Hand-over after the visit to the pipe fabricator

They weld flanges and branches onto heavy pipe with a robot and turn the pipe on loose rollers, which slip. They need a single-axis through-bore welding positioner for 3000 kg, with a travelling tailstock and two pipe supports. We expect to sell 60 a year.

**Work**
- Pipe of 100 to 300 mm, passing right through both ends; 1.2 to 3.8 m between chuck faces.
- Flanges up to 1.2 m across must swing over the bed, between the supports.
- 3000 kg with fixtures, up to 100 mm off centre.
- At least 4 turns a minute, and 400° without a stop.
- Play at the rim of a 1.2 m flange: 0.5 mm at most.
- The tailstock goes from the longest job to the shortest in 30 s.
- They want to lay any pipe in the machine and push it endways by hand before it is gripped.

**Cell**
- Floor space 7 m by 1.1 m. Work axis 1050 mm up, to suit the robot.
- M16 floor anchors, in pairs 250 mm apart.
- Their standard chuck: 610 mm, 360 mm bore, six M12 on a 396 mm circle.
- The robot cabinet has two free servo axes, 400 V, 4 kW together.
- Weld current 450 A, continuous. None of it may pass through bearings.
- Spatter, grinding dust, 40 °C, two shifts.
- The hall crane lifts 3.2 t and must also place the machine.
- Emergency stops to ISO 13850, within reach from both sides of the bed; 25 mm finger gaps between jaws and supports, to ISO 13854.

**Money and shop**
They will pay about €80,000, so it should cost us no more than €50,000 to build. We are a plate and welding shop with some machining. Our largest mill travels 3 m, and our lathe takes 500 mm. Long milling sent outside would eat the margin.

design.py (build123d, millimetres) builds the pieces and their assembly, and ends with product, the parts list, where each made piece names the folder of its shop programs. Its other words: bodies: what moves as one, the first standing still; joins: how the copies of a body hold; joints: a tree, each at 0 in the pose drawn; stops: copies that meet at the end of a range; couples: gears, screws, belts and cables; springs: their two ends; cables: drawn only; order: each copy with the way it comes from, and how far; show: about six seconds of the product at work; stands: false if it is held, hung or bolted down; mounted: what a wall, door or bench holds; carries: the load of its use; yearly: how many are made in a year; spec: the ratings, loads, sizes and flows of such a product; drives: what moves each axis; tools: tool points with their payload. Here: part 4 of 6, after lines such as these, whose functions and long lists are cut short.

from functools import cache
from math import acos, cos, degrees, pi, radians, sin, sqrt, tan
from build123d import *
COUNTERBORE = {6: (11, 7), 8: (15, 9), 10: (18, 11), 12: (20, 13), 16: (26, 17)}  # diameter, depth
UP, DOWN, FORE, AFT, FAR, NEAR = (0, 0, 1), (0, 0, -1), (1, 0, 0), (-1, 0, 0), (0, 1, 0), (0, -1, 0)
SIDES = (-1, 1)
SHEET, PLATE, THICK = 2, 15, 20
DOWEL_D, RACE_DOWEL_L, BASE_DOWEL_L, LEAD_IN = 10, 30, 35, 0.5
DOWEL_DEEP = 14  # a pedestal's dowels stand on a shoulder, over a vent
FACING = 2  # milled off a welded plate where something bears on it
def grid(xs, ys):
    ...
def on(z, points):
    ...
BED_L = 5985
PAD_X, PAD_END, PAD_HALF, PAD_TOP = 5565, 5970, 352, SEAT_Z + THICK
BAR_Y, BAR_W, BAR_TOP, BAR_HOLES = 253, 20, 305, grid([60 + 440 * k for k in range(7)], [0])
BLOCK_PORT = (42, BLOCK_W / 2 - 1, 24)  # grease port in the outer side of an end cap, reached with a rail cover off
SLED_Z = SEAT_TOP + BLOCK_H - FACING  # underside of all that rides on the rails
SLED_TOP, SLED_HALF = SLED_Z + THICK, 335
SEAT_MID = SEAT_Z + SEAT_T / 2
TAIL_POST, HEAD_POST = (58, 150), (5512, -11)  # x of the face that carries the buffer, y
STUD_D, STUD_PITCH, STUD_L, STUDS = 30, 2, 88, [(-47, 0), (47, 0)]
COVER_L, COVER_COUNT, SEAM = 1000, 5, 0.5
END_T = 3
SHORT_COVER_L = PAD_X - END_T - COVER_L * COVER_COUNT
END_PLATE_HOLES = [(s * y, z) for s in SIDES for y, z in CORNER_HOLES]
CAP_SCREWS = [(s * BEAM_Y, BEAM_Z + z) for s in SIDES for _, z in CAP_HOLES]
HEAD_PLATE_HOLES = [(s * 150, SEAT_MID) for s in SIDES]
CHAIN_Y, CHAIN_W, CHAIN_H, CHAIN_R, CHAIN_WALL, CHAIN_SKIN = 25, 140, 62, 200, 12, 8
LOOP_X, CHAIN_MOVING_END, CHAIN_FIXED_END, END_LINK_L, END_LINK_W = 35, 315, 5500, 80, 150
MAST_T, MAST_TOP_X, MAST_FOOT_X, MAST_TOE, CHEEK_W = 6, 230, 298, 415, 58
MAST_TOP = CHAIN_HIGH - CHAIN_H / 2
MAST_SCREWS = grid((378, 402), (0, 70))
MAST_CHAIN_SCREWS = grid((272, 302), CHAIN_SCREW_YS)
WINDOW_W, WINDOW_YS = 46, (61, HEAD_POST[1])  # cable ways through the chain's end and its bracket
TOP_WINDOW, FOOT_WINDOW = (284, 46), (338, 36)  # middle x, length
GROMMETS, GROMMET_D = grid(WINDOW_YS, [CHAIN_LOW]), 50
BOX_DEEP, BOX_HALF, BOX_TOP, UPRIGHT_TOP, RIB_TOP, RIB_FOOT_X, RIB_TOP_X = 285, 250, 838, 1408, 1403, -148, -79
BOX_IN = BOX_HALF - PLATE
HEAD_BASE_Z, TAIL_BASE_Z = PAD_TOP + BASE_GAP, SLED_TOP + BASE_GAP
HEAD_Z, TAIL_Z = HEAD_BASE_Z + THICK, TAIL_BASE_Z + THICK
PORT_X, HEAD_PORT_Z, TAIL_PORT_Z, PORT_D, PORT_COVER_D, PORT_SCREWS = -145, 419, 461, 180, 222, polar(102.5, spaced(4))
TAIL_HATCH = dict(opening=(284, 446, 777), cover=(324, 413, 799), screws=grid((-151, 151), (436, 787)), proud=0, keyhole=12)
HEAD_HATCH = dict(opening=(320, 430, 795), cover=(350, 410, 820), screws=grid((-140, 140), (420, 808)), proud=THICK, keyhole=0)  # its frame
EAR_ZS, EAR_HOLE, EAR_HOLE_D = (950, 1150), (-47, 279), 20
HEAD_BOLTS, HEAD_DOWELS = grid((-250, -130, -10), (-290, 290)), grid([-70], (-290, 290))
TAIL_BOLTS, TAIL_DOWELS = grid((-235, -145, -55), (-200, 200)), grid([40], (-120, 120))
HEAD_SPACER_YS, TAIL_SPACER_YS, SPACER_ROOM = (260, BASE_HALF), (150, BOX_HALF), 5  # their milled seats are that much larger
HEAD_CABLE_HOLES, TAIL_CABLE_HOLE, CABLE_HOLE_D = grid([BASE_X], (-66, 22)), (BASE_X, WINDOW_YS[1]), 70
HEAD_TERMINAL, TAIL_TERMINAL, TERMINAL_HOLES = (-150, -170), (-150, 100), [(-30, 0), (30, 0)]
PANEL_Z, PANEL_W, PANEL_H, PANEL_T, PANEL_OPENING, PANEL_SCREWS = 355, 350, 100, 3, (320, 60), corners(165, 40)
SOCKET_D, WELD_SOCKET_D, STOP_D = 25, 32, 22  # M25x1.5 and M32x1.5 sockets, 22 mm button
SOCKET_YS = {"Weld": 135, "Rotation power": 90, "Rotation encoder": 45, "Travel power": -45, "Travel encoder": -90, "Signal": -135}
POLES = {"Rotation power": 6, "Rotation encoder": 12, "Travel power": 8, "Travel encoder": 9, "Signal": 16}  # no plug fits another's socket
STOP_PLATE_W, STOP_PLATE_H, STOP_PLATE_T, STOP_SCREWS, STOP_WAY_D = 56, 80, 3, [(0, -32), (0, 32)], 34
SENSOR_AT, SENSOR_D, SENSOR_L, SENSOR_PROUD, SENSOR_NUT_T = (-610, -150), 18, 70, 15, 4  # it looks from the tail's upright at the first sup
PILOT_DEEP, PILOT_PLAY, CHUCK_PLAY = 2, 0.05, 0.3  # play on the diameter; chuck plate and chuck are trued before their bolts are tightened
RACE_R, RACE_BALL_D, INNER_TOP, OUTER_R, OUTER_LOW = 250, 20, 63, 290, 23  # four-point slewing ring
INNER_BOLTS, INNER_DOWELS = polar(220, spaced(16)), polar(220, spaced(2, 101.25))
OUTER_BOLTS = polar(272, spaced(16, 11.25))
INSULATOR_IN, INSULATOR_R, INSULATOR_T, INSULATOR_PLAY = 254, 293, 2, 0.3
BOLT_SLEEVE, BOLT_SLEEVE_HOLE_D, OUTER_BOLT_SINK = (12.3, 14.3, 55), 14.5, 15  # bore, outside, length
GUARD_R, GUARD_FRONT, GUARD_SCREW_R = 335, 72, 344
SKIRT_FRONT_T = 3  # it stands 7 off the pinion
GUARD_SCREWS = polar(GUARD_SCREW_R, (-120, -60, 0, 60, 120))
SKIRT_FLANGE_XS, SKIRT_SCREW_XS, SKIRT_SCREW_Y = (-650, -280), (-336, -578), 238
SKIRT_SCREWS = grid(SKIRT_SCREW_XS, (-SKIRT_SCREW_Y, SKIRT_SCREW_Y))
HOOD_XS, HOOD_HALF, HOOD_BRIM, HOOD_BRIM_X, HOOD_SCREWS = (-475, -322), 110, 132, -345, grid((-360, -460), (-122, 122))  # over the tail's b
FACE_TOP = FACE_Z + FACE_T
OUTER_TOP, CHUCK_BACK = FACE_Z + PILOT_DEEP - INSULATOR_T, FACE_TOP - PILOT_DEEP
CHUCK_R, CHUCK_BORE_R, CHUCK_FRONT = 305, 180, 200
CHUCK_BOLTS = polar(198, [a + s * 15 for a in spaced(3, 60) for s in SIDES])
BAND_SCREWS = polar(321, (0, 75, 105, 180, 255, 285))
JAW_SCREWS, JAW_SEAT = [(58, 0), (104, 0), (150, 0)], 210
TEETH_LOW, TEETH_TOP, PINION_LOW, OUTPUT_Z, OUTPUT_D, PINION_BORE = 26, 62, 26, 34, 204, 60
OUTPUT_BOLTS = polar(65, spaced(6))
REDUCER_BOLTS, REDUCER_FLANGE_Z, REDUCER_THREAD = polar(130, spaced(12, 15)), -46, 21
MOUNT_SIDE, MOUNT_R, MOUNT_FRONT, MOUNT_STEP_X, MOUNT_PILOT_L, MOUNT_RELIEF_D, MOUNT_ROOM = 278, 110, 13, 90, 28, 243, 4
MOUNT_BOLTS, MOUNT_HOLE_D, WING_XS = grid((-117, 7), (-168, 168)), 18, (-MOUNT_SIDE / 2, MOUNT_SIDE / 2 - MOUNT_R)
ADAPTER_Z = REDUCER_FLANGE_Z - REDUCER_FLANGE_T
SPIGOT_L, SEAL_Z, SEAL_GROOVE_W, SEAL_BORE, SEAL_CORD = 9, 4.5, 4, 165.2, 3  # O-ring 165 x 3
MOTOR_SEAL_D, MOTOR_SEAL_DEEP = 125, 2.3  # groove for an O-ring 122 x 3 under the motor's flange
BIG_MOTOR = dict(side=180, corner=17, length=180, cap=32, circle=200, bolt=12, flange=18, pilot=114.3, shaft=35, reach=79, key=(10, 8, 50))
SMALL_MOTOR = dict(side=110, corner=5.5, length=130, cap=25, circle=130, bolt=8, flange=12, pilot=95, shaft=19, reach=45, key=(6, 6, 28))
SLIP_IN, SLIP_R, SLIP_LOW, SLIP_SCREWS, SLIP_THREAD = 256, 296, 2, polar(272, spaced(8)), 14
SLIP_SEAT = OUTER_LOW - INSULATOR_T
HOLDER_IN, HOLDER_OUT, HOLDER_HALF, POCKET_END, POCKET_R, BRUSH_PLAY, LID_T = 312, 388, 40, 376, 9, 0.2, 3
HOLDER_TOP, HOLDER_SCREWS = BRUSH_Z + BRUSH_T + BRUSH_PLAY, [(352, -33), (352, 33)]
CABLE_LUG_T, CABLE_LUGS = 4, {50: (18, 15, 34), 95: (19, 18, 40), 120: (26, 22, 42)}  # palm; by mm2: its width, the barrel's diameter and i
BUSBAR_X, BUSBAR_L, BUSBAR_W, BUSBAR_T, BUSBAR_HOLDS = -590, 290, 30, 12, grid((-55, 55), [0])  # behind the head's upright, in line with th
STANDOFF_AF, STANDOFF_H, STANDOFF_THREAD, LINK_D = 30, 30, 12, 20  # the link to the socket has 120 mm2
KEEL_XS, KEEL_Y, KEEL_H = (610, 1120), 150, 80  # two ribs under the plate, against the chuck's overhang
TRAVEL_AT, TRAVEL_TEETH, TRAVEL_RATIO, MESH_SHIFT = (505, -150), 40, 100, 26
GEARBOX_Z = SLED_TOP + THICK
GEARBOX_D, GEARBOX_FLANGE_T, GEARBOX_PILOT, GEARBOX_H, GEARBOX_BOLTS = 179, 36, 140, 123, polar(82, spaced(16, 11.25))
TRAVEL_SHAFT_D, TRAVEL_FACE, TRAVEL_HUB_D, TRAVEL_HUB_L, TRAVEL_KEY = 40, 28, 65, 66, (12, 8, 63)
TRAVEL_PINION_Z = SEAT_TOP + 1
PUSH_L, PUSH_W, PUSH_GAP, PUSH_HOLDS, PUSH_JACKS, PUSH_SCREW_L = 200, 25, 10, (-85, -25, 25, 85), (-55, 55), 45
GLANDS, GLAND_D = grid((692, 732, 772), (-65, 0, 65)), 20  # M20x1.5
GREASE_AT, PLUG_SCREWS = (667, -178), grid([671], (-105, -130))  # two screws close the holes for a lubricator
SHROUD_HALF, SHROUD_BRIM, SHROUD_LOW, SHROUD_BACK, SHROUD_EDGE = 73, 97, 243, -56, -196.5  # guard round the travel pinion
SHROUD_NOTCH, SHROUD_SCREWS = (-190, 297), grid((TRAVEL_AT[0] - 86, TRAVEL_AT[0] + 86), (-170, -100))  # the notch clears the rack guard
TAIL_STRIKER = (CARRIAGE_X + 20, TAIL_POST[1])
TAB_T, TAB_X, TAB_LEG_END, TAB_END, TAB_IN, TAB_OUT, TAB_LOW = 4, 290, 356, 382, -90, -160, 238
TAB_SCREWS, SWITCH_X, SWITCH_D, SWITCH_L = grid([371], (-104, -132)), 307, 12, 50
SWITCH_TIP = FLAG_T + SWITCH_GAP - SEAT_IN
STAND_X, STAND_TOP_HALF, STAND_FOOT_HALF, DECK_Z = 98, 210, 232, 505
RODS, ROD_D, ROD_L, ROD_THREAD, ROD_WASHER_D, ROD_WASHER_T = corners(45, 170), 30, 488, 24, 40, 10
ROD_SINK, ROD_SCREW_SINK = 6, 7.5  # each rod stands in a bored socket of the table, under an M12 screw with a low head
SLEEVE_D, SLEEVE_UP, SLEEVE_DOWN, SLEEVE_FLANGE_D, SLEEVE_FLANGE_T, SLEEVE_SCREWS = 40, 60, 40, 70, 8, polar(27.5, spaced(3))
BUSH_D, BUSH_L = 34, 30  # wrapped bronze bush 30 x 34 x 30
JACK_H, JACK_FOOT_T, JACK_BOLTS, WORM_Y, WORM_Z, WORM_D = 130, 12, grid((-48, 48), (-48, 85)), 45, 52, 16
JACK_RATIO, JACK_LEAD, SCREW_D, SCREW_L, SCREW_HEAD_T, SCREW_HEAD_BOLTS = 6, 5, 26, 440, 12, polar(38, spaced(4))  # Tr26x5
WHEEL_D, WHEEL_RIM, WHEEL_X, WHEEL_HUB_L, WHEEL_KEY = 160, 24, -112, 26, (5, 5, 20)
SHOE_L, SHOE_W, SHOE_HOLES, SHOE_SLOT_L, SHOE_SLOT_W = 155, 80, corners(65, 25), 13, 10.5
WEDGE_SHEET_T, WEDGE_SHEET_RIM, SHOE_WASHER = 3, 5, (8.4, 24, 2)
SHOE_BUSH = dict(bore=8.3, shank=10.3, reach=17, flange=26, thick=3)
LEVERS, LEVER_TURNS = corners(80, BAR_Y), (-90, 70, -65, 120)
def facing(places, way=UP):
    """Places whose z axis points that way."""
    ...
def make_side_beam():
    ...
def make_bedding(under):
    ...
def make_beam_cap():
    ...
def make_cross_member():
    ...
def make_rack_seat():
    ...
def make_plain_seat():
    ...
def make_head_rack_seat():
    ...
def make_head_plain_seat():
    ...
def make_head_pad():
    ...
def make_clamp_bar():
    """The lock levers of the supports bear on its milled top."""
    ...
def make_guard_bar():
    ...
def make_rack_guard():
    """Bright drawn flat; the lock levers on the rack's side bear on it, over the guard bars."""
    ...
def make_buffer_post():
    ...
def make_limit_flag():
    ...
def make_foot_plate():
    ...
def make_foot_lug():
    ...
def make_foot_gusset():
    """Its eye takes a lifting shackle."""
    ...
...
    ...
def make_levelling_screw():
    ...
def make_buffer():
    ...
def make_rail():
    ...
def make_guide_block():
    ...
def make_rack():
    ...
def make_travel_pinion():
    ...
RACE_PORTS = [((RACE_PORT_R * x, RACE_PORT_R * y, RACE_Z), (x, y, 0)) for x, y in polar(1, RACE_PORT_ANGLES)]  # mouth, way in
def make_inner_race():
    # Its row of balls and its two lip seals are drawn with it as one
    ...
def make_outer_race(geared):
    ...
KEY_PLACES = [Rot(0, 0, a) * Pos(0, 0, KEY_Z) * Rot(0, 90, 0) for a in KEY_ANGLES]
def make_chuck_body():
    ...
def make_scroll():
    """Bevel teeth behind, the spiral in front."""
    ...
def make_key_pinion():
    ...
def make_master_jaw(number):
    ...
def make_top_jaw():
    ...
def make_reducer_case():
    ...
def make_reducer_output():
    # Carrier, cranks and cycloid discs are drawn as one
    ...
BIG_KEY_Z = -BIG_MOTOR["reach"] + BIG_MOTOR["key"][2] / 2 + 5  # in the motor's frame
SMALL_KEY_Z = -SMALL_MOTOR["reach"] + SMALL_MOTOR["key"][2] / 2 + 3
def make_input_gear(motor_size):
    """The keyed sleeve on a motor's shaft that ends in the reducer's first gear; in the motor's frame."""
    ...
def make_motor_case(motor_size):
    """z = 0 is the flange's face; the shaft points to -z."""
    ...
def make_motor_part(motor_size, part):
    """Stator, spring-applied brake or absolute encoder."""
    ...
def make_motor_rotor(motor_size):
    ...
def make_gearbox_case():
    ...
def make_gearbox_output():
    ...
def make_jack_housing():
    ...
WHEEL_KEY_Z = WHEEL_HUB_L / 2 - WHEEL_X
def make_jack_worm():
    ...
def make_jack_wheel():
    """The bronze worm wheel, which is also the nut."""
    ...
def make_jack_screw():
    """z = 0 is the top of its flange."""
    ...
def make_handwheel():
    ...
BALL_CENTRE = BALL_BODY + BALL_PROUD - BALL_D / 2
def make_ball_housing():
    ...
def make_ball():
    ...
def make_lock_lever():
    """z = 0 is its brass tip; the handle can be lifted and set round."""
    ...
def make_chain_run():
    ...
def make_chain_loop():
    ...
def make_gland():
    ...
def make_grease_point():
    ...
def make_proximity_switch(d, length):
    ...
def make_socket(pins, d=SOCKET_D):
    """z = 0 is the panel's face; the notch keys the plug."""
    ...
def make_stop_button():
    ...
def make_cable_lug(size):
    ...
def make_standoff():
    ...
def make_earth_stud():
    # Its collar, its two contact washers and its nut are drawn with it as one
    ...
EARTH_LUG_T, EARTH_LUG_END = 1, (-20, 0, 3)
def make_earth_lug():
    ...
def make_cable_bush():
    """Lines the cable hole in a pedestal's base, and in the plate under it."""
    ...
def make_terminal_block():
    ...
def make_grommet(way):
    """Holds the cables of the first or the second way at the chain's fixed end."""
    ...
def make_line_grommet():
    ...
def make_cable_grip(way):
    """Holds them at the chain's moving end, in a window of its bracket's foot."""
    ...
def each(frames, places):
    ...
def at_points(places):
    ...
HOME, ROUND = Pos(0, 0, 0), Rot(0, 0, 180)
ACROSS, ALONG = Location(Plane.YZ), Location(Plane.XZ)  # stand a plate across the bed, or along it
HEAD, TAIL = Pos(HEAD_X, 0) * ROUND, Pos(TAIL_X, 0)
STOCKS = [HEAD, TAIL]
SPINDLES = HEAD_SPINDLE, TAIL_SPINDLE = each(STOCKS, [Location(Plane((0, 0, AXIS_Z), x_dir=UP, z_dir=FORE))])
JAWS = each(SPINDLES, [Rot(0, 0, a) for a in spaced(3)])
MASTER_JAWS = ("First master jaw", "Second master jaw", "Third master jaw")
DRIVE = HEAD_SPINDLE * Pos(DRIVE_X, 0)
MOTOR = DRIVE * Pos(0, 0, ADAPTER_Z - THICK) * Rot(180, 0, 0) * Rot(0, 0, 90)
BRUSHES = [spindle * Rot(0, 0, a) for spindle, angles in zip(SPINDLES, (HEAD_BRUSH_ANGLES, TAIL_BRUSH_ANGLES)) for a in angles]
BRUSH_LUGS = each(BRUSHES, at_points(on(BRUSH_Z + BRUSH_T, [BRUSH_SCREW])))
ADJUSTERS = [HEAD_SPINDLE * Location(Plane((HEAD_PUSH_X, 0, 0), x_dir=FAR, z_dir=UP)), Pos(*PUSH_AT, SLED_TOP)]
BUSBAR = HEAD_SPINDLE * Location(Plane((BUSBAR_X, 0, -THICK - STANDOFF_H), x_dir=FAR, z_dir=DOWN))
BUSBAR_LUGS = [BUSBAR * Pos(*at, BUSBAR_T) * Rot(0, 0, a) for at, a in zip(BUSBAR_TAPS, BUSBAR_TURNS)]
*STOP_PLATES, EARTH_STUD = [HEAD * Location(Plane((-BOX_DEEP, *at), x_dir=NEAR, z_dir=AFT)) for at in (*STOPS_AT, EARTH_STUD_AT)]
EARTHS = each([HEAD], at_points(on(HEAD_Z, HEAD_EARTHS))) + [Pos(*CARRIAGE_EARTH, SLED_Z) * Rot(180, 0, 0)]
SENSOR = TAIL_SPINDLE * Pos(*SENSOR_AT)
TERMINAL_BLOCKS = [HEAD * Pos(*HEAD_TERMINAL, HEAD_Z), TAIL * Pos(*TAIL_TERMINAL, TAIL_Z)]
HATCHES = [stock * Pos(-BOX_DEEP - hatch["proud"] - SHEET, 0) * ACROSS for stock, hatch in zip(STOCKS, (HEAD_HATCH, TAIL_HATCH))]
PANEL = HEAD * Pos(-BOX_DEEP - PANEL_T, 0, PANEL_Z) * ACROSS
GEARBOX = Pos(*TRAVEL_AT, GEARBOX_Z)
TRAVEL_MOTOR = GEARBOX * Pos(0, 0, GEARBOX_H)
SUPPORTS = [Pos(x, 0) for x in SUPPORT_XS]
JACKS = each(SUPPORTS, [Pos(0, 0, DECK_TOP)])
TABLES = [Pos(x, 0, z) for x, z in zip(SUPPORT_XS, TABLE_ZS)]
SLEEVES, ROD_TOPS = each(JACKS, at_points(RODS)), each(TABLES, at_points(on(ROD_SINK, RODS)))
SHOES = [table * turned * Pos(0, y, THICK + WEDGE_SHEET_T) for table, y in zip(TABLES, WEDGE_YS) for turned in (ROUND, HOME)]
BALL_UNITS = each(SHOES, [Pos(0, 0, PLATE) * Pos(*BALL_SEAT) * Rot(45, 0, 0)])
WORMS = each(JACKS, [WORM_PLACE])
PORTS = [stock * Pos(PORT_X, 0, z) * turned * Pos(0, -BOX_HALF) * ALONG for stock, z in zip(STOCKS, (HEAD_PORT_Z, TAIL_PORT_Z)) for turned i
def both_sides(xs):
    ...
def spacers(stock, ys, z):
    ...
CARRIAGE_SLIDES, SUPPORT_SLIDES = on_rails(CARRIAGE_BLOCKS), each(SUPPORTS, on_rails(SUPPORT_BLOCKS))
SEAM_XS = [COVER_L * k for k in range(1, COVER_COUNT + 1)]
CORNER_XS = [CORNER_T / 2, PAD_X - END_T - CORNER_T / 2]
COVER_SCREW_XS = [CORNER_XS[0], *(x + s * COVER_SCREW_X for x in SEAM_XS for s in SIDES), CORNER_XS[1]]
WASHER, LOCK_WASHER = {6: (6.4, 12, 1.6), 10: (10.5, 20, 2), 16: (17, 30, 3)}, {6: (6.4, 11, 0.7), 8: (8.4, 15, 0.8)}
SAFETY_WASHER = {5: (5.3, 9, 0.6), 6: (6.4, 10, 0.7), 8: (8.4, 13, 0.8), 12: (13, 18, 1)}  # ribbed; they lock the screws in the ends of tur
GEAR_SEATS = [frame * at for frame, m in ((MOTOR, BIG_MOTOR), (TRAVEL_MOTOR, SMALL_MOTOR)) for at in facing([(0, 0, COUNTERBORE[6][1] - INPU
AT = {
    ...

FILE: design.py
    "Cover bracket screw": each(both_sides(SEAM_XS), facing(BRACKET_FEET, FAR)),
    "Corner block": both_sides(CORNER_XS),
    "Rail cover": both_sides([x - COVER_L / 2 for x in SEAM_XS]),
    "Short rail cover": both_sides([SEAM_XS[-1] + SHORT_COVER_L / 2]),
    "Cover top screw": each(both_sides(COVER_SCREW_XS), facing(cover_screws([0])[0])),
    "Cover side screw": each(both_sides(COVER_SCREW_XS), facing(cover_screws([0])[1], FAR)),
    "Tail end plate": [Pos(-END_T, 0) * ACROSS],
    "Head end plate": [Pos(PAD_X - END_T, 0) * ACROSS],
    "Corner screw": facing([(-END_T, *p) for p in END_PLATE_HOLES], AFT) + facing([(PAD_X, *p) for p in END_PLATE_HOLES], FORE),
    "End plate screw": facing([(-END_T, *p) for p in CAP_SCREWS] + [(PAD_X - END_T, *p) for p in HEAD_PLATE_HOLES], AFT),
    "Grommet": [Pos(PAD_X - END_T, *GROMMETS[0]) * ACROSS],
    "Weld grommet": [Pos(PAD_X - END_T, *GROMMETS[1]) * ACROSS],
    "Bed end plate": [Pos(BED_L, 0) * ACROSS],
    "Bed end screw": facing([(BED_L + END_T, *p) for p in CAP_SCREWS], FORE),
    # pedestals
    "Head upright": [HEAD_SPINDLE],
    "Tail upright": [TAIL_SPINDLE],
    "Head side": [HEAD * Pos(0, y) * ALONG for y in (-BOX_IN, BOX_HALF)],
    "Tail side": [TAIL * Pos(0, y) * ALONG for y in (-BOX_IN, BOX_HALF)],
    "Head back": [HEAD * Pos(-BOX_DEEP, 0) * ACROSS],
    "Tail back": [TAIL * Pos(-BOX_DEEP, 0) * ACROSS],
    "Head top": [HEAD * Pos(0, 0, BOX_TOP - PLATE)],
    "Pedestal top": [TAIL * Pos(0, 0, BOX_TOP - PLATE)],
    "Lifting ear": each(STOCKS, [Pos(0, 0, z) * flip * Pos(0, 0, -PLATE / 2) for flip in (Rot(180, 0, 0), HOME) for z in EAR_ZS]),
    "Head base": [HEAD * Pos(0, 0, HEAD_BASE_Z)],
    "Head spacer": spacers(HEAD, HEAD_SPACER_YS, PAD_TOP),
    "Head washer": each([HEAD], at_points(on(HEAD_Z, HEAD_BOLTS))),
    "Head bolt": each([HEAD], at_points(on(HEAD_Z + WASHER[16][2], HEAD_BOLTS))),
    "Base dowel": [stock * Pos(x, y, z - DOWEL_DEEP) for stock, z, dowels in ((HEAD, PAD_TOP - FACING, HEAD_DOWELS), (TAIL, SLED_TOP, TAIL_DOWELS)) for x, y in dowels],
    "Tail base": [TAIL * Pos(0, 0, TAIL_BASE_Z)],
    "Tail spacer": spacers(TAIL, TAIL_SPACER_YS, SLED_TOP),
    "Tail washer": each([TAIL], at_points(on(TAIL_Z, TAIL_BOLTS))),
    "Tail bolt": each([TAIL], at_points(on(TAIL_Z + WASHER[16][2], TAIL_BOLTS))),
    "Port cover": PORTS,
    "Port screw": each(PORTS, at_points(on(SHEET, PORT_SCREWS))),
    "Hatch frame": [HATCHES[0] * Pos(0, 0, SHEET)],
    "Head hatch cover": HATCHES[:1],
    "Hatch cover": HATCHES[1:],
    "Hatch screw": [cover * at for cover, hatch in zip(HATCHES, (HEAD_HATCH, TAIL_HATCH)) for at in facing(on(0, hatch["screws"]), DOWN)],
    "Socket panel": [PANEL],
    "Panel screw": each([PANEL], facing(on(0, PANEL_SCREWS), DOWN)),
    **{f"{name} socket": each([PANEL], facing([(y, 0, 0)], DOWN)) for name, y in SOCKET_YS.items()},
    "Socket nut": [PANEL * Pos(SOCKET_YS[name], 0, PANEL_T) * Rot(0, 0, 30) for name in POLES],
    "Weld socket nut": [PANEL * Pos(SOCKET_YS["Weld"], 0, PANEL_T) * Rot(0, 0, 30)],
    "Stop plate": STOP_PLATES,
    "Stop plate screw": each(STOP_PLATES, at_points(on(STOP_PLATE_T, STOP_SCREWS))),
    "Stop button": each(STOP_PLATES, [Pos(0, 0, STOP_PLATE_T)]),
    "Stop button nut": each(STOP_PLATES, [Pos(0, 0, -4)]),
    "Approach sensor": [SENSOR * Pos(0, 0, SENSOR_PROUD - SENSOR_L)],
    "Sensor nut": [SENSOR, SENSOR * Pos(0, 0, -THICK - SENSOR_NUT_T)],
    "Terminal block": TERMINAL_BLOCKS,
    "Terminal screw": each(TERMINAL_BLOCKS, at_points(on(4, TERMINAL_HOLES))),
    "Earth stud": [EARTH_STUD],
    "Earth washer": EARTHS,
    "Earth lug": each(EARTHS, [Pos(0, 0, LOCK_WASHER[6][2])]),
    "Earth screw": each(EARTHS, [Pos(0, 0, LOCK_WASHER[6][2] + EARTH_LUG_T)]),
    "Cable bush": each([HEAD], at_points(on(HEAD_BASE_Z, HEAD_CABLE_HOLES))) + [TAIL * Pos(*TAIL_CABLE_HOLE, TAIL_BASE_Z)],
    # spindles
    "Head inner race": [HEAD_SPINDLE],
    "Geared race": [HEAD_SPINDLE],
    "Tail inner race": [TAIL_SPINDLE],
    "Plain race": [TAIL_SPINDLE],
    "Race dowel": each(SPINDLES, at_points(on(-PILOT_DEEP - RACE_DOWEL_L / 2, INNER_DOWELS))),
    "Race screw": each(SPINDLES, at_points(on(INNER_TOP - COUNTERBORE[12][1], INNER_BOLTS))),
    "Race nipple": each(SPINDLES, [at for mouth, (x, y, _) in RACE_PORTS for at in facing([mouth], (-x, -y, 0))]),
    "Race insulator": each(SPINDLES, [Pos(0, 0, SLIP_SEAT), Pos(0, 0, OUTER_TOP + INSULATOR_T) * Rot(180, 0, 0)]),
    "Bolt sleeve": each(SPINDLES, at_points(on(SLIP_SEAT, OUTER_BOLTS))),
    "Slip ring": SPINDLES,
    "Slip ring screw": each(SPINDLES, facing(on(SLIP_LOW, SLIP_SCREWS), DOWN)),
    "Chuck plate": SPINDLES,
    "Chuck plate screw": each(SPINDLES, at_points(on(CHUCK_BACK - OUTER_BOLT_SINK, OUTER_BOLTS))),
    "Band flange": each(SPINDLES, [Pos(0, 0, FACE_TOP)]),
    "Chuck band": SPINDLES,
    "Band screw": each(SPINDLES, at_points(on(BAND_Z, BAND_SCREWS))),
    "Chuck body": SPINDLES,
    "Scroll": SPINDLES,
    "Key pinion": each(SPINDLES, KEY_PLACES),
    **{name: JAWS[k::3] for k, name in enumerate(MASTER_JAWS)},
    "Top jaw": JAWS,
    "Jaw screw": each(JAWS, at_points(on(JAW_SEAT, JAW_SCREWS))),
    "Chuck bolt": each(SPINDLES, at_points(on(CHUCK_FRONT - COUNTERBORE[12][1], CHUCK_BOLTS))),
    "Tail guard flange": [TAIL_SPINDLE],
    "Tail guard wall": [TAIL_SPINDLE * Pos(0, 0, SHEET)],
    "Tail guard screw": each([TAIL_SPINDLE], at_points(on(SHEET, GUARD_SCREWS))),
    "Brush hood": [TAIL_SPINDLE],
    "Hood screw": each([TAIL_SPINDLE], at_points(on(SHEET, HOOD_SCREWS))),
    "Gear guard flange": [HEAD_SPINDLE],
    "Gear guard wall": [HEAD_SPINDLE * Pos(0, 0, SHEET)],
    "Gear guard skirt": [HEAD_SPINDLE * Pos(0, 0, SHEET)],
    "Gear guard screw": each([HEAD_SPINDLE], at_points(on(SHEET, GUARD_SCREWS))),
    "Skirt flange": [HEAD_SPINDLE * Pos(0, s * SKIRT_SCREW_Y) for s in SIDES],
    "Skirt front": [HEAD_SPINDLE * Pos(0, 0, GUARD_FRONT - SKIRT_FRONT_T)],
    "Skirt screw": each([HEAD_SPINDLE], at_points(on(SHEET, SKIRT_SCREWS))),
    # rotation drive and weld return
    "Drive pinion": [DRIVE],
    "Pinion bolt": each([DRIVE], at_points(on(TEETH_TOP - COUNTERBORE[16][1], OUTPUT_BOLTS))),
    "Reducer plate": [DRIVE],
    "Reducer plate washer": each([DRIVE], at_points(on(MOUNT_FRONT, MOUNT_BOLTS))),
    "Reducer plate bolt": each([DRIVE], at_points(on(MOUNT_FRONT + WASHER[16][2], MOUNT_BOLTS))),
    "Reducer case": [DRIVE],
    "Reducer output": [DRIVE],
    "Reducer input": [MOTOR],
    "Reducer screw": each([DRIVE], facing(on(ADAPTER_Z - THICK, REDUCER_BOLTS), DOWN)),
    "Motor adapter": [DRIVE * Pos(0, 0, ADAPTER_Z)],
    "Adapter seal": [DRIVE * Pos(0, 0, ADAPTER_Z + SEAL_Z)],
    "Motor seal": [DRIVE * Pos(0, 0, ADAPTER_Z - THICK + MOTOR_SEAL_DEEP / 2)],
    "Fill plug": [DRIVE * Pos(0, 0, ADAPTER_Z) * at for mouth, inward in FILL_PORTS for at in facing([mouth], inward)],
    **{f"Rotation {part}": [MOTOR] for part in ("motor", "stator", "rotor", "brake", "encoder")},
    "Rotation key": [MOTOR * Pos(0, 0, BIG_KEY_Z)],
    "Rotation motor screw": each([MOTOR], at_points(on(BIG_MOTOR["flange"], motor_bolts(BIG_MOTOR)))),
    "Brush holder": BRUSHES,
    "Earth brush": BRUSHES,
    "Brush spring": each(BRUSHES, facing([(POCKET_END, *SPRING_AT[1:])], AFT)),
    "Brush lid": each(BRUSHES, [Pos(0, 0, HOLDER_TOP)]),
    "Holder washer": each(BRUSHES, at_points(on(HOLDER_TOP + LID_T, HOLDER_SCREWS))),
    "Holder screw": each(BRUSHES, at_points(on(HOLDER_TOP + LID_T + WASHER[6][2], HOLDER_SCREWS))),
    "Cable lug": BRUSH_LUGS[:2],
    "Tail cable lug": BRUSH_LUGS[2:],
    "Brush lock washer": each(BRUSH_LUGS, [Pos(0, 0, CABLE_LUG_T)]),
    "Brush screw": each(BRUSH_LUGS, [Pos(0, 0, CABLE_LUG_T + SAFETY_WASHER[8][2])]),
    "Standoff": each([BUSBAR], at_points(on(-STANDOFF_H, BUSBAR_HOLDS))),
    "Busbar": [BUSBAR],
    "Busbar screw": each([BUSBAR], at_points(on(BUSBAR_T, BUSBAR_HOLDS))),
    "Busbar lug": BUSBAR_LUGS[:2],
    "Tail busbar lug": BUSBAR_LUGS[2:-1],
    "Link lug": BUSBAR_LUGS[-1:],
    "Lug lock washer": each(BUSBAR_LUGS, [Pos(0, 0, CABLE_LUG_T)]),
    "Lug screw": each(BUSBAR_LUGS, [Pos(0, 0, CABLE_LUG_T + SAFETY_WASHER[8][2])]),
    # carriage
    "Carriage plate": [Pos(0, 0, SLED_Z)],
    "Carriage rib": [Pos(0, s * KEEL_Y, SLED_Z) for s in SIDES],
    "Carriage block": CARRIAGE_SLIDES,
    "Carriage nipple": each(CARRIAGE_SLIDES, facing([BLOCK_PORT], FAR)),
    "Carriage screw": at_points(on(SLED_TOP, CARRIAGE_BLOCK_SCREWS)),
    "Carriage striker": at_points(on(SLED_Z, [TAIL_STRIKER])),
    "Pinion guard": [HOME],
    "Pinion guard end": [Pos(TRAVEL_AT[0], SHROUD_BACK + SHEET) * ALONG],
    "Line grommet": facing([GREASE_HOLE], AFT),
    "Pinion guard screw": facing(on(SLED_Z - SHEET, SHROUD_SCREWS), DOWN),
    "Drive plate": [Pos(*TRAVEL_AT, SLED_TOP)],
    "Drive plate washer": at_points(on(GEARBOX_Z, DRIVE_PLATE_SCREWS)),
    "Drive plate screw": at_points(on(GEARBOX_Z + WASHER[10][2], DRIVE_PLATE_SCREWS)),
    "Gearbox case": [GEARBOX],
    "Gearbox output": [GEARBOX],
    "Gearbox input": [TRAVEL_MOTOR],
    "Gearbox screw": each([GEARBOX], at_points(on(GEARBOX_FLANGE_T, GEARBOX_BOLTS))),
    **{f"Travel {part}": [TRAVEL_MOTOR] for part in ("motor", "stator", "rotor", "brake", "encoder")},
    "Travel key": [TRAVEL_MOTOR * Pos(0, 0, SMALL_KEY_Z)],
    "Travel motor screw": each([TRAVEL_MOTOR], at_points(on(SMALL_MOTOR["flange"], motor_bolts(SMALL_MOTOR)))),
    "Gear lock washer": GEAR_SEATS,
    "Input gear screw": each(GEAR_SEATS, [Pos(0, 0, SAFETY_WASHER[6][2])]),
    "Travel pinion": [Pos(*TRAVEL_AT, TRAVEL_PINION_Z)],
    "Pinion key": [Pos(*TRAVEL_AT, TRAVEL_PINION_Z + TRAVEL_HUB_L / 2)],
    "Pinion washer": [Pos(*TRAVEL_AT, TRAVEL_PINION_Z - 5)],
    "Pinion lock washer": facing(on(TRAVEL_PINION_Z - 5, [TRAVEL_AT]), DOWN),
    "Pinion screw": facing(on(TRAVEL_PINION_Z - 5 - SAFETY_WASHER[12][2], [TRAVEL_AT]), DOWN),
    "Adjusting bar": ADJUSTERS,
    "Adjusting bar screw": each(ADJUSTERS, at_points(on(THICK, grid(PUSH_HOLDS, [0])))),
    "Jack-in screw": each(ADJUSTERS, facing([(x, PUSH_SCREW_L - PUSH_GAP - PUSH_W / 2, THICK / 2) for x in PUSH_JACKS], FAR)),
    "Jack-in nut": each(ADJUSTERS, facing(PUSH_JACK_HOLES, FAR)),
    "Chain bracket": [HOME],
    "Bracket cheek": [Pos(0, y) * ALONG for y in (CHAIN_Y - END_LINK_W / 2 + MAST_T, CHAIN_Y + END_LINK_W / 2)],
    "Chain bracket washer": at_points(on(SLED_TOP + MAST_T, MAST_SCREWS)),
    "Chain bracket screw": at_points(on(SLED_TOP + MAST_T + LOCK_WASHER[8][2], MAST_SCREWS)),
    "Chain end screw": at_points(on(MAST_TOP + CHAIN_H + WASHER[6][2], MAST_CHAIN_SCREWS)),
    "Cable grip": [Pos(FOOT_WINDOW[0], WINDOW_YS[0], SLED_TOP)],
    "Weld cable grip": [Pos(FOOT_WINDOW[0], WINDOW_YS[1], SLED_TOP)],
    "Switch bracket": [HOME],
    "Switch bracket screw": at_points(on(SLED_TOP + TAB_T, TAB_SCREWS)),
    "Limit switch": facing([(SWITCH_X, SWITCH_TIP, SEAT_MID)], FAR),
    "Switch nut": facing([(SWITCH_X, y, SEAT_MID) for y in (TAB_OUT - 6, TAB_OUT + TAB_T)], FAR),
    "Cable gland": at_points(on(SLED_TOP, GLANDS)),
    "Grease point": at_points(on(SLED_TOP, [GREASE_AT])),
    "Plug screw": at_points(on(SLED_TOP, PLUG_SCREWS)),
    # supports
    "Support block": SUPPORT_SLIDES,
    "Support nipple": each(SUPPORT_SLIDES, facing([BLOCK_PORT], FAR)),
    "Support base": each(SUPPORTS, [Pos(0, 0, SLED_Z)]),
    "Support screw": each(SUPPORTS, at_points(on(SLED_TOP, SUPPORT_BLOCK_SCREWS))),
    "Support striker": [SUPPORTS[1] * Pos(0, HEAD_POST[1], SLED_Z)],
    "Support face": each(SUPPORTS, [Pos(x, 0, SLED_TOP) * ACROSS for x in (-STAND_X, STAND_X - PLATE)]),
    "Support side": each(SUPPORTS, [Pos(0, y, SLED_TOP) * ALONG for y in (PLATE - STAND_TOP_HALF, STAND_TOP_HALF)]),
    "Support deck": each(SUPPORTS, [Pos(0, 0, DECK_Z)]),
    "Bumper": each(SUPPORTS, [Pos(0, 0, SLED_Z) * at for s, holes in BUMPER_HOLES.items() for at in facing(holes, (s, 0, 0))]),
    "Lock lever": each(SUPPORTS, [Pos(x, y, BAR_TOP) * Rot(0, 0, a) for (x, y), a in zip(LEVERS, LEVER_TURNS)]),
    "Guide sleeve": SLEEVES,
    "Lower bush": each(SLEEVES, [Pos(0, 0, -SLEEVE_DOWN + 0.5)]),

    "Upper bush": each(SLEEVES, [Pos(0, 0, SLEEVE_UP - BUSH_L - 0.5)]),
    "Sleeve screw": each(SLEEVES, at_points(on(SLEEVE_FLANGE_T, SLEEVE_SCREWS))),
    "Jack housing": JACKS,
    "Jack worm": WORMS,
    "Jack wheel": JACKS,
    "Jack screw": TABLES,
    "Jack bolt": each(JACKS, at_points(on(JACK_FOOT_T, JACK_BOLTS))),
    "Handwheel": each(WORMS, [Pos(0, 0, -WHEEL_X)]),
    "Handwheel key": each(WORMS, [Pos(0, 0, WHEEL_KEY_Z)]),
    "Handwheel washer": each(WORMS, [Pos(0, 0, WHEEL_HUB_L - WHEEL_X)]),
    "Handwheel lock washer": each(WORMS, [Pos(0, 0, WHEEL_HUB_L - WHEEL_X + 2)]),
    "Handwheel screw": each(WORMS, [Pos(0, 0, WHEEL_HUB_L - WHEEL_X + 2 + SAFETY_WASHER[5][2])]),
    "Guide rod": ROD_TOPS,
    "Stop washer": each(ROD_TOPS, [Pos(0, 0, -ROD_L - ROD_WASHER_T)]),
    "Stop screw": each(ROD_TOPS, facing([(0, 0, -ROD_L - ROD_WASHER_T)], DOWN)),
    "Support table": TABLES,
    "Rod screw": each(TABLES, at_points(on(THICK - ROD_SCREW_SINK, RODS))),
    "Table screw": each(TABLES, at_points(on(THICK - COUNTERBORE[6][1], SCREW_HEAD_BOLTS))),
    "Wedge insulator": each(SHOES, [Pos(0, 0, -WEDGE_SHEET_T)]),
    "Wedge shoe": SHOES,
    "Ball wedge": each(SHOES, [Pos(0, 0, PLATE)]),
    "Wedge plate": BALL_UNITS,
    "Shoe bush": each(SHOES, at_points(on(PLATE, SHOE_HOLES))),
    "Shoe washer": each(SHOES, at_points(on(PLATE + SHOE_BUSH["thick"], SHOE_HOLES))),
    "Shoe screw": each(SHOES, at_points(on(PLATE + SHOE_BUSH["thick"] + SHOE_WASHER[2], SHOE_HOLES))),
    "Ball housing": BALL_UNITS,
    "Ball": each(BALL_UNITS, [Pos(0, 0, BALL_CENTRE)]),
}

# Class 10.9 or better; those in the drives, fixed races, chucks, rails and rack go in with thread-locking compound, the chuck plates' with copper paste at 30 kN
CAP, LOW_CAP, BUTTON, SUNK = "ISO4762", "DIN7984", "ISO7380", "ISO10642"
SCREWS = {
    "Hold-down screw": (CAP, 10, 80), "Input gear screw": (CAP, 6, 20), "Bed end screw": (BUTTON, 6, 12), "Stop plate screw": (BUTTON, 5, 12),
    "Seat screw": (CAP, 10, 25), "Clamp bar screw": (SUNK, 6, 50), "Busbar screw": (CAP, 8, 20), "Lug screw": (CAP, 8, 20),
    "Slip ring screw": (SUNK, 6, 30), "Hood screw": (BUTTON, 5, 10), "Plug screw": (BUTTON, 6, 12),
    "Rack guard screw": (SUNK, 6, 50), "Rail screw": (CAP, 8, 30), "Rack screw": (CAP, 8, 35), "Flag screw": (SUNK, 5, 16),
    "Pan screw": (BUTTON, 6, 10), "Chain anchor screw": (CAP, 6, 75), "Cover bracket screw": (SUNK, 6, 16),
    "Cover top screw": (BUTTON, 5, 8), "Cover side screw": (BUTTON, 5, 8), "Corner screw": (BUTTON, 5, 12), "End plate screw": (BUTTON, 6, 12),
    "Head bolt": (CAP, 16, 45), "Tail bolt": (CAP, 16, 45), "Port screw": (BUTTON, 5, 10), "Hatch screw": (BUTTON, 6, 12),
    "Panel screw": (BUTTON, 5, 12), "Terminal screw": (CAP, 5, 12), "Earth screw": (CAP, 6, 12),
    "Race screw": (CAP, 12, 70), "Chuck plate screw": (CAP, 12, 80), "Band screw": (BUTTON, 5, 12), "Jaw screw": (CAP, 10, 25), "Chuck bolt": (CAP, 12, 110),
    "Tail guard screw": (BUTTON, 5, 10), "Gear guard screw": (BUTTON, 5, 10), "Pinion bolt": (CAP, 16, 35), "Reducer plate bolt": (CAP, 16, 35),
    "Reducer screw": (CAP, 12, 60), "Rotation motor screw": (CAP, 12, 35), "Holder screw": (CAP, 6, 40), "Brush screw": (CAP, 8, 16),
    "Carriage screw": (CAP, 8, 30), "Drive plate screw": (CAP, 10, 40), "Gearbox screw": (CAP, 6, 50), "Travel motor screw": (CAP, 8, 25),
    "Pinion screw": (CAP, 12, 25), "Adjusting bar screw": (CAP, 8, 35), "Jack-in screw": (CAP, 8, PUSH_SCREW_L), "Chain bracket screw": (CAP, 8, 20),
    "Chain end screw": (CAP, 6, 70), "Switch bracket screw": (BUTTON, 6, 16), "Support screw": (CAP, 8, 30), "Sleeve screw": (SUNK, 5, 16),
    "Jack bolt": (CAP, 10, 30), "Handwheel screw": (BUTTON, 5, 12), "Stop screw": (CAP, 8, 25), "Rod screw": (LOW_CAP, 12, 25),
    "Table screw": (CAP, 6, 25), "Shoe screw": (CAP, 8, 40), "Skirt screw": (BUTTON, 5, 10), "Pinion guard screw": (BUTTON, 6, 10),
}


def screws(name):
    return [at * make_screw(*SCREWS[name]) for at in AT[name]]


if __name__ == "__main__":
    assembly = Compound(children=[
        *[at * make_side_beam() for at in AT["Side beam"]],  # Side beam
        *[at * make_cross_member() for at in AT["Cross member"]],  # Cross member
        *[at * make_beam_cap() for at in AT["Beam cap"]],  # Beam cap
        *[at * make_foot_plate() for at in AT["Foot plate"]],  # Foot plate
        *[at * make_foot_lug() for at in AT["Foot lug"]],  # Foot lug
        *[at * make_foot_gusset() for at in AT["Foot gusset"]],  # Foot gusset
        *[at * make_levelling_screw() for at in AT["Levelling screw"]],  # Levelling screw
        *[at * make_nut(STUD_D, 46, 15) for at in AT["Levelling nut"]],  # Levelling nut
        *screws("Hold-down screw"),  # Hold-down screw
        *[at * make_bedding("strips") for at in AT["Strip bedding"]],  # Strip bedding
        *[at * make_bedding("pad") for at in AT["Pad bedding"]],  # Pad bedding
        *[at * make_rack_seat() for at in AT["Rack seat"]],  # Rack seat
        *[at * make_plain_seat() for at in AT["Plain seat"]],  # Plain seat
        *[at * make_head_rack_seat() for at in AT["Head rack seat"]],  # Head rack seat
        *[at * make_head_plain_seat() for at in AT["Head plain seat"]],  # Head plain seat
        *[at * make_head_pad() for at in AT["Head pad"]],  # Head pad
        *screws("Seat screw"),  # Seat screw
        *[at * make_clamp_bar() for at in AT["Clamp bar"]],  # Clamp bar
        *screws("Clamp bar screw"),  # Clamp bar screw
        *[at * make_guard_bar() for at in AT["Guard bar"]],  # Guard bar
        *[at * make_rack_guard() for at in AT["Rack guard"]],  # Rack guard
        *screws("Rack guard screw"),  # Rack guard screw
        *[at * make_buffer_post() for at in AT["Buffer post"]],  # Buffer post
        *[at * make_buffer() for at in AT["End buffer"]],  # End buffer
        *[at * make_rail() for at in AT["Rail"]],  # Rail
        *screws("Rail screw"),  # Rail screw
        *[at * make_rack() for at in AT["Rack"]],  # Rack
        *screws("Rack screw"),  # Rack screw
        *[at * make_limit_flag() for at in AT["Limit flag"]],  # Limit flag
        *screws("Flag screw"),  # Flag screw
        *[at * make_floor_pan() for at in AT["Floor pan"]],  # Floor pan
        *[at * make_chain_trough() for at in AT["Chain trough"]],  # Chain trough
        *screws("Pan screw"),  # Pan screw
        *[at * make_chain_run() for at in AT["Chain run"]],  # Chain run
        *[at * make_chain_loop() for at in AT["Chain loop"]],  # Chain loop
        *[at * make_ring(*WASHER[6]) for at in AT["Chain washer"]],  # Chain washer
        *screws("Chain anchor screw"),  # Chain anchor screw
        *[at * make_cover_bracket() for at in AT["Cover bracket"]],  # Cover bracket
        *screws("Cover bracket screw"),  # Cover bracket screw
        *[at * make_corner_block() for at in AT["Corner block"]],  # Corner block
        *[at * make_rail_cover() for at in AT["Rail cover"]],  # Rail cover
        *[at * make_short_rail_cover() for at in AT["Short rail cover"]],  # Short rail cover
        *screws("Cover top screw"),  # Cover top screw
        *screws("Cover side screw"),  # Cover side screw
        *[at * make_tail_end_plate() for at in AT["Tail end plate"]],  # Tail end plate
        *[at * make_head_end_plate() for at in AT["Head end plate"]],  # Head end plate
        *screws("Corner screw"),  # Corner screw
        *screws("End plate screw"),  # End plate screw
        *[at * make_grommet(0) for at in AT["Grommet"]],  # Grommet
        *[at * make_grommet(1) for at in AT["Weld grommet"]],  # Weld grommet
        *[at * make_bed_end_plate() for at in AT["Bed end plate"]],  # Bed end plate
        *screws("Bed end screw"),  # Bed end screw
        *[at * make_head_upright() for at in AT["Head upright"]],  # Head upright
        *[at * make_tail_upright() for at in AT["Tail upright"]],  # Tail upright
        *[at * make_head_side() for at in AT["Head side"]],  # Head side
        *[at * make_tail_side() for at in AT["Tail side"]],  # Tail side
        *[at * make_head_back() for at in AT["Head back"]],  # Head back
        *[at * make_tail_back() for at in AT["Tail back"]],  # Tail back
        *[at * make_head_top() for at in AT["Head top"]],  # Head top
        *[at * make_pedestal_top() for at in AT["Pedestal top"]],  # Pedestal top
        *[at * make_lifting_ear() for at in AT["Lifting ear"]],  # Lifting ear
        *[at * make_head_base() for at in AT["Head base"]],  # Head base
        *[at * make_head_spacer() for at in AT["Head spacer"]],  # Head spacer
        *[at * make_ring(*WASHER[16]) for at in AT["Head washer"]],  # Head washer
        *screws("Head bolt"),  # Head bolt
        *[at * make_dowel(BASE_DOWEL_L) for at in AT["Base dowel"]],  # Base dowel
        *[at * make_tail_base() for at in AT["Tail base"]],  # Tail base
        *[at * make_tail_spacer() for at in AT["Tail spacer"]],  # Tail spacer
        *[at * make_ring(*WASHER[16]) for at in AT["Tail washer"]],  # Tail washer
        *screws("Tail bolt"),  # Tail bolt
        *[at * make_port_cover() for at in AT["Port cover"]],  # Port cover
        *screws("Port screw"),  # Port screw
        *[at * make_hatch_frame() for at in AT["Hatch frame"]],  # Hatch frame
        *[at * make_head_hatch_cover() for at in AT["Head hatch cover"]],  # Head hatch cover
        *[at * make_hatch_cover() for at in AT["Hatch cover"]],  # Hatch cover
        *screws("Hatch screw"),  # Hatch screw
        *[at * make_socket_panel() for at in AT["Socket panel"]],  # Socket panel
        *screws("Panel screw"),  # Panel screw
        *[at * make_socket(POLES["Rotation power"]) for at in AT["Rotation power socket"]],  # Rotation power socket
        *[at * make_socket(POLES["Rotation encoder"]) for at in AT["Rotation encoder socket"]],  # Rotation encoder socket
        *[at * make_socket(POLES["Travel power"]) for at in AT["Travel power socket"]],  # Travel power socket
        *[at * make_socket(POLES["Travel encoder"]) for at in AT["Travel encoder socket"]],  # Travel encoder socket
        *[at * make_socket(POLES["Signal"]) for at in AT["Signal socket"]],  # Signal socket
        *[at * make_socket(1, WELD_SOCKET_D) for at in AT["Weld socket"]],  # Weld socket
        *[at * make_stop_button() for at in AT["Stop button"]],  # Stop button
        *[at * make_nut(SOCKET_D, 30, 4) for at in AT["Socket nut"]],  # Socket nut
        *[at * make_nut(WELD_SOCKET_D, 36, 4) for at in AT["Weld socket nut"]],  # Weld socket nut
        *[at * make_nut(STOP_D, 27, 4) for at in AT["Stop button nut"]],  # Stop button nut
        *[at * make_stop_plate() for at in AT["Stop plate"]],  # Stop plate
        *screws("Stop plate screw"),  # Stop plate screw
        *[at * make_proximity_switch(SENSOR_D, SENSOR_L) for at in AT["Approach sensor"]],  # Approach sensor
        *[at * make_nut(SENSOR_D, 24, SENSOR_NUT_T) for at in AT["Sensor nut"]],  # Sensor nut
        *[at * make_terminal_block() for at in AT["Terminal block"]],  # Terminal block
        *screws("Terminal screw"),  # Terminal screw
        *[at * make_earth_stud() for at in AT["Earth stud"]],  # Earth stud
        *[at * make_ring(*LOCK_WASHER[6]) for at in AT["Earth washer"]],  # Earth washer
        *[at * make_earth_lug() for at in AT["Earth lug"]],  # Earth lug
        *screws("Earth screw"),  # Earth screw
        *[at * make_cable_bush() for at in AT["Cable bush"]],  # Cable bush
        *[at * make_inner_race() for at in AT["Head inner race"]],  # Head inner race
        *[at * make_outer_race(True) for at in AT["Geared race"]],  # Geared race
        *[at * make_inner_race() for at in AT["Tail inner race"]],  # Tail inner race
        *[at * make_outer_race(False) for at in AT["Plain race"]],  # Plain race
        *[at * make_dowel(RACE_DOWEL_L) for at in AT["Race dowel"]],  # Race dowel
        *screws("Race screw"),  # Race screw
        *[at * make_grease_nipple() for at in AT["Race nipple"]],  # Race nipple
        *[at * make_race_insulator() for at in AT["Race insulator"]],  # Race insulator
        *[at * make_ring(*BOLT_SLEEVE) for at in AT["Bolt sleeve"]],  # Bolt sleeve
        *[at * make_slip_ring() for at in AT["Slip ring"]],  # Slip ring
        *screws("Slip ring screw"),  # Slip ring screw
        *[at * make_chuck_plate() for at in AT["Chuck plate"]],  # Chuck plate
        *screws("Chuck plate screw"),  # Chuck plate screw
        *[at * make_band_flange() for at in AT["Band flange"]],  # Band flange
        *[at * make_chuck_band() for at in AT["Chuck band"]],  # Chuck band
        *screws("Band screw"),  # Band screw
        *[at * make_chuck_body() for at in AT["Chuck body"]],  # Chuck body
        *[at * make_scroll() for at in AT["Scroll"]],  # Scroll
        *[at * make_key_pinion() for at in AT["Key pinion"]],  # Key pinion
        *[at * make_master_jaw(0) for at in AT["First master jaw"]],  # First master jaw
        *[at * make_master_jaw(1) for at in AT["Second master jaw"]],  # Second master jaw
        *[at * make_master_jaw(2) for at in AT["Third master jaw"]],  # Third master jaw
        *[at * make_top_jaw() for at in AT["Top jaw"]],  # Top jaw
        *screws("Jaw screw"),  # Jaw screw
        *screws("Chuck bolt"),  # Chuck bolt
        *[at * make_tail_guard_flange() for at in AT["Tail guard flange"]],  # Tail guard flange
        *[at * make_tail_guard_wall() for at in AT["Tail guard wall"]],  # Tail guard wall
        *screws("Tail guard screw"),  # Tail guard screw
        *[at * make_brush_hood() for at in AT["Brush hood"]],  # Brush hood
        *screws("Hood screw"),  # Hood screw
        *[at * make_gear_guard_flange() for at in AT["Gear guard flange"]],  # Gear guard flange
        *[at * make_gear_guard_wall() for at in AT["Gear guard wall"]],  # Gear guard wall
        *[at * make_gear_guard_skirt() for at in AT["Gear guard skirt"]],  # Gear guard skirt
        *screws("Gear guard screw"),  # Gear guard screw
        *[at * make_skirt_flange() for at in AT["Skirt flange"]],  # Skirt flange
        *[at * make_skirt_front() for at in AT["Skirt front"]],  # Skirt front
        *screws("Skirt screw"),  # Skirt screw
        *[at * make_drive_pinion() for at in AT["Drive pinion"]],  # Drive pinion
        *screws("Pinion bolt"),  # Pinion bolt
        *[at * make_reducer_plate() for at in AT["Reducer plate"]],  # Reducer plate
        *[at * make_ring(*WASHER[16]) for at in AT["Reducer plate washer"]],  # Reducer plate washer
        *screws("Reducer plate bolt"),  # Reducer plate bolt
        *[at * make_reducer_case() for at in AT["Reducer case"]],  # Reducer case
        *[at * make_reducer_output() for at in AT["Reducer output"]],  # Reducer output
        *[at * make_input_gear("big") for at in AT["Reducer input"]],  # Reducer input
        *screws("Reducer screw"),  # Reducer screw
        *[at * make_motor_adapter() for at in AT["Motor adapter"]],  # Motor adapter
        *[at * make_o_ring(165) for at in AT["Adapter seal"]],  # Adapter seal
        *[at * make_o_ring(MOTOR_SEAL_D - SEAL_CORD) for at in AT["Motor seal"]],  # Motor seal
        *[at * make_fill_plug() for at in AT["Fill plug"]],  # Fill plug
        *[at * make_motor_case("big") for at in AT["Rotation motor"]],  # Rotation motor
        *[at * make_motor_part("big", "stator") for at in AT["Rotation stator"]],  # Rotation stator
        *[at * make_motor_rotor("big") for at in AT["Rotation rotor"]],  # Rotation rotor
        *[at * make_motor_part("big", "brake") for at in AT["Rotation brake"]],  # Rotation brake
        *[at * make_motor_part("big", "encoder") for at in AT["Rotation encoder"]],  # Rotation encoder
        *[at * make_key(BIG_MOTOR["shaft"], BIG_MOTOR["key"]) for at in AT["Rotation key"]],  # Rotation key
        *screws("Rotation motor screw"),  # Rotation motor screw
        *[at * make_brush_holder() for at in AT["Brush holder"]],  # Brush holder
        *[at * make_earth_brush() for at in AT["Earth brush"]],  # Earth brush
        *[at * make_brush_spring() for at in AT["Brush spring"]],  # Brush spring
        *[at * make_brush_lid() for at in AT["Brush lid"]],  # Brush lid
        *[at * make_ring(*WASHER[6]) for at in AT["Holder washer"]],  # Holder washer
        *screws("Holder screw"),  # Holder screw
        *[at * make_cable_lug(50) for at in AT["Cable lug"]],  # Cable lug
        *[at * make_cable_lug(95) for at in AT["Tail cable lug"]],  # Tail cable lug
        *[at * make_ring(*SAFETY_WASHER[8]) for at in AT["Brush lock washer"]],  # Brush lock washer
        *screws("Brush screw"),  # Brush screw
        *[at * make_standoff() for at in AT["Standoff"]],  # Standoff
        *[at * make_busbar() for at in AT["Busbar"]],  # Busbar
        *screws("Busbar screw"),  # Busbar screw
        *[at * make_cable_lug(50) for at in AT["Busbar lug"]],  # Busbar lug
        *[at * make_cable_lug(95) for at in AT["Tail busbar lug"]],  # Tail busbar lug
        *[at * make_cable_lug(120) for at in AT["Link lug"]],  # Link lug
        *[at * make_ring(*SAFETY_WASHER[8]) for at in AT["Lug lock washer"]],  # Lug lock washer
        *screws("Lug screw"),  # Lug screw
        *[at * make_carriage_plate() for at in AT["Carriage plate"]],  # Carriage plate
        *[at * make_carriage_rib() for at in AT["Carriage rib"]],  # Carriage rib
        *[at * make_guide_block() for at in AT["Carriage block"]],  # Carriage block
        *[at * make_grease_nipple() for at in AT["Carriage nipple"]],  # Carriage nipple
        *screws("Carriage screw"),  # Carriage screw
        *[at * make_striker() for at in AT["Carriage striker"]],  # Carriage striker
        *[at * make_pinion_guard() for at in AT["Pinion guard"]],  # Pinion guard
        *[at * make_pinion_guard_end() for at in AT["Pinion guard end"]],  # Pinion guard end
        *screws("Pinion guard screw"),  # Pinion guard screw
        *[at * make_line_grommet() for at in AT["Line grommet"]],  # Line grommet
        *[at * make_drive_plate() for at in AT["Drive plate"]],  # Drive plate
        *[at * make_ring(*WASHER[10]) for at in AT["Drive plate washer"]],  # Drive plate washer
        *screws("Drive plate screw"),  # Drive plate screw
        *[at * make_gearbox_case() for at in AT["Gearbox case"]],  # Gearbox case
        *[at * make_gearbox_output() for at in AT["Gearbox output"]],  # Gearbox output
        *[at * make_input_gear("small") for at in AT["Gearbox input"]],  # Gearbox input
        *screws("Gearbox screw"),  # Gearbox screw
        *[at * make_motor_case("small") for at in AT["Travel motor"]],  # Travel motor
        *[at * make_motor_part("small", "stator") for at in AT["Travel stator"]],  # Travel stator
        *[at * make_motor_rotor("small") for at in AT["Travel rotor"]],  # Travel rotor
        *[at * make_motor_part("small", "brake") for at in AT["Travel brake"]],  # Travel brake
        *[at * make_motor_part("small", "encoder") for at in AT["Travel encoder"]],  # Travel encoder
        *[at * make_key(SMALL_MOTOR["shaft"], SMALL_MOTOR["key"]) for at in AT["Travel key"]],  # Travel key
        *screws("Travel motor screw"),  # Travel motor screw
        *[at * make_ring(*SAFETY_WASHER[6]) for at in AT["Gear lock washer"]],  # Gear lock washer
        *screws("Input gear screw"),  # Input gear screw
        *[at * make_travel_pinion() for at in AT["Travel pinion"]],  # Travel pinion
        *[at * make_key(TRAVEL_SHAFT_D, TRAVEL_KEY) for at in AT["Pinion key"]],  # Pinion key
        *[at * make_ring(13, 50, 5) for at in AT["Pinion washer"]],  # Pinion washer
        *[at * make_ring(*SAFETY_WASHER[12]) for at in AT["Pinion lock washer"]],  # Pinion lock washer
        *screws("Pinion screw"),  # Pinion screw
        *[at * make_adjusting_bar() for at in AT["Adjusting bar"]],  # Adjusting bar
        *screws("Adjusting bar screw"),  # Adjusting bar screw
        *screws("Jack-in screw"),  # Jack-in screw
        *[at * make_nut(8, 13, 4) for at in AT["Jack-in nut"]],  # Jack-in nut
        *[at * make_chain_bracket() for at in AT["Chain bracket"]],  # Chain bracket
        *[at * make_bracket_cheek() for at in AT["Bracket cheek"]],  # Bracket cheek
        *[at * make_ring(*LOCK_WASHER[8]) for at in AT["Chain bracket washer"]],  # Chain bracket washer
        *screws("Chain bracket screw"),  # Chain bracket screw
        *screws("Chain end screw"),  # Chain end screw
        *[at * make_cable_grip(0) for at in AT["Cable grip"]],  # Cable grip
        *[at * make_cable_grip(1) for at in AT["Weld cable grip"]],  # Weld cable grip
        *[at * make_switch_bracket() for at in AT["Switch bracket"]],  # Switch bracket
        *screws("Switch bracket screw"),  # Switch bracket screw
        *[at * make_proximity_switch(SWITCH_D, SWITCH_L) for at in AT["Limit switch"]],  # Limit switch
        *[at * make_nut(SWITCH_D, 18, 6) for at in AT["Switch nut"]],  # Switch nut
        *[at * make_gland() for at in AT["Cable gland"]],  # Cable gland
        *[at * make_grease_point() for at in AT["Grease point"]],  # Grease point
        *screws("Plug screw"),  # Plug screw
        *[at * make_guide_block() for at in AT["Support block"]],  # Support block
        *[at * make_grease_nipple() for at in AT["Support nipple"]],  # Support nipple
        *[at * make_support_base() for at in AT["Support base"]],  # Support base
        *screws("Support screw"),  # Support screw
        *[at * make_support_striker() for at in AT["Support striker"]],  # Support striker
        *[at * make_support_face() for at in AT["Support face"]],  # Support face
        *[at * make_support_side() for at in AT["Support side"]],  # Support side
        *[at * make_support_deck() for at in AT["Support deck"]],  # Support deck
        *[at * make_buffer() for at in AT["Bumper"]],  # Bumper
        *[at * make_lock_lever() for at in AT["Lock lever"]],  # Lock lever
        *[at * make_guide_sleeve() for at in AT["Guide sleeve"]],  # Guide sleeve
        *[at * make_ring(ROD_D + 0.06, BUSH_D, BUSH_L) for at in AT["Lower bush"]],  # Lower bush
        *[at * make_ring(ROD_D + 0.06, BUSH_D, BUSH_L) for at in AT["Upper bush"]],  # Upper bush
        *screws("Sleeve screw"),  # Sleeve screw
        *[at * make_jack_housing() for at in AT["Jack housing"]],  # Jack housing
        *[at * make_jack_worm() for at in AT["Jack worm"]],  # Jack worm
        *[at * make_jack_wheel() for at in AT["Jack wheel"]],  # Jack wheel
        *[at * make_jack_screw() for at in AT["Jack screw"]],  # Jack screw
        *screws("Jack bolt"),  # Jack bolt
        *[at * make_handwheel() for at in AT["Handwheel"]],  # Handwheel
        *[at * make_key(WORM_D, WHEEL_KEY) for at in AT["Handwheel key"]],  # Handwheel key
        *[at * make_ring(5.5, 22, 2) for at in AT["Handwheel washer"]],  # Handwheel washer
        *[at * make_ring(*SAFETY_WASHER[5]) for at in AT["Handwheel lock washer"]],  # Handwheel lock washer
        *screws("Handwheel screw"),  # Handwheel screw
        *[at * make_guide_rod() for at in AT["Guide rod"]],  # Guide rod
        *[at * make_stop_washer() for at in AT["Stop washer"]],  # Stop washer
        *screws("Stop screw"),  # Stop screw
        *[at * make_support_table() for at in AT["Support table"]],  # Support table
        *screws("Rod screw"),  # Rod screw
        *screws("Table screw"),  # Table screw
        *[at * make_wedge_insulator() for at in AT["Wedge insulator"]],  # Wedge insulator
        *[at * make_wedge_shoe() for at in AT["Wedge shoe"]],  # Wedge shoe
        *[at * make_ball_wedge() for at in AT["Ball wedge"]],  # Ball wedge
        *[at * make_wedge_plate() for at in AT["Wedge plate"]],  # Wedge plate
        *[at * make_shoe_bush() for at in AT["Shoe bush"]],  # Shoe bush
        *[at * make_ring(*SHOE_WASHER) for at in AT["Shoe washer"]],  # Shoe washer
        *screws("Shoe screw"),  # Shoe screw
        *[at * make_ball_housing() for at in AT["Ball housing"]],  # Ball housing
        *[at * make_ball() for at in AT["Ball"]],  # Ball
    ])
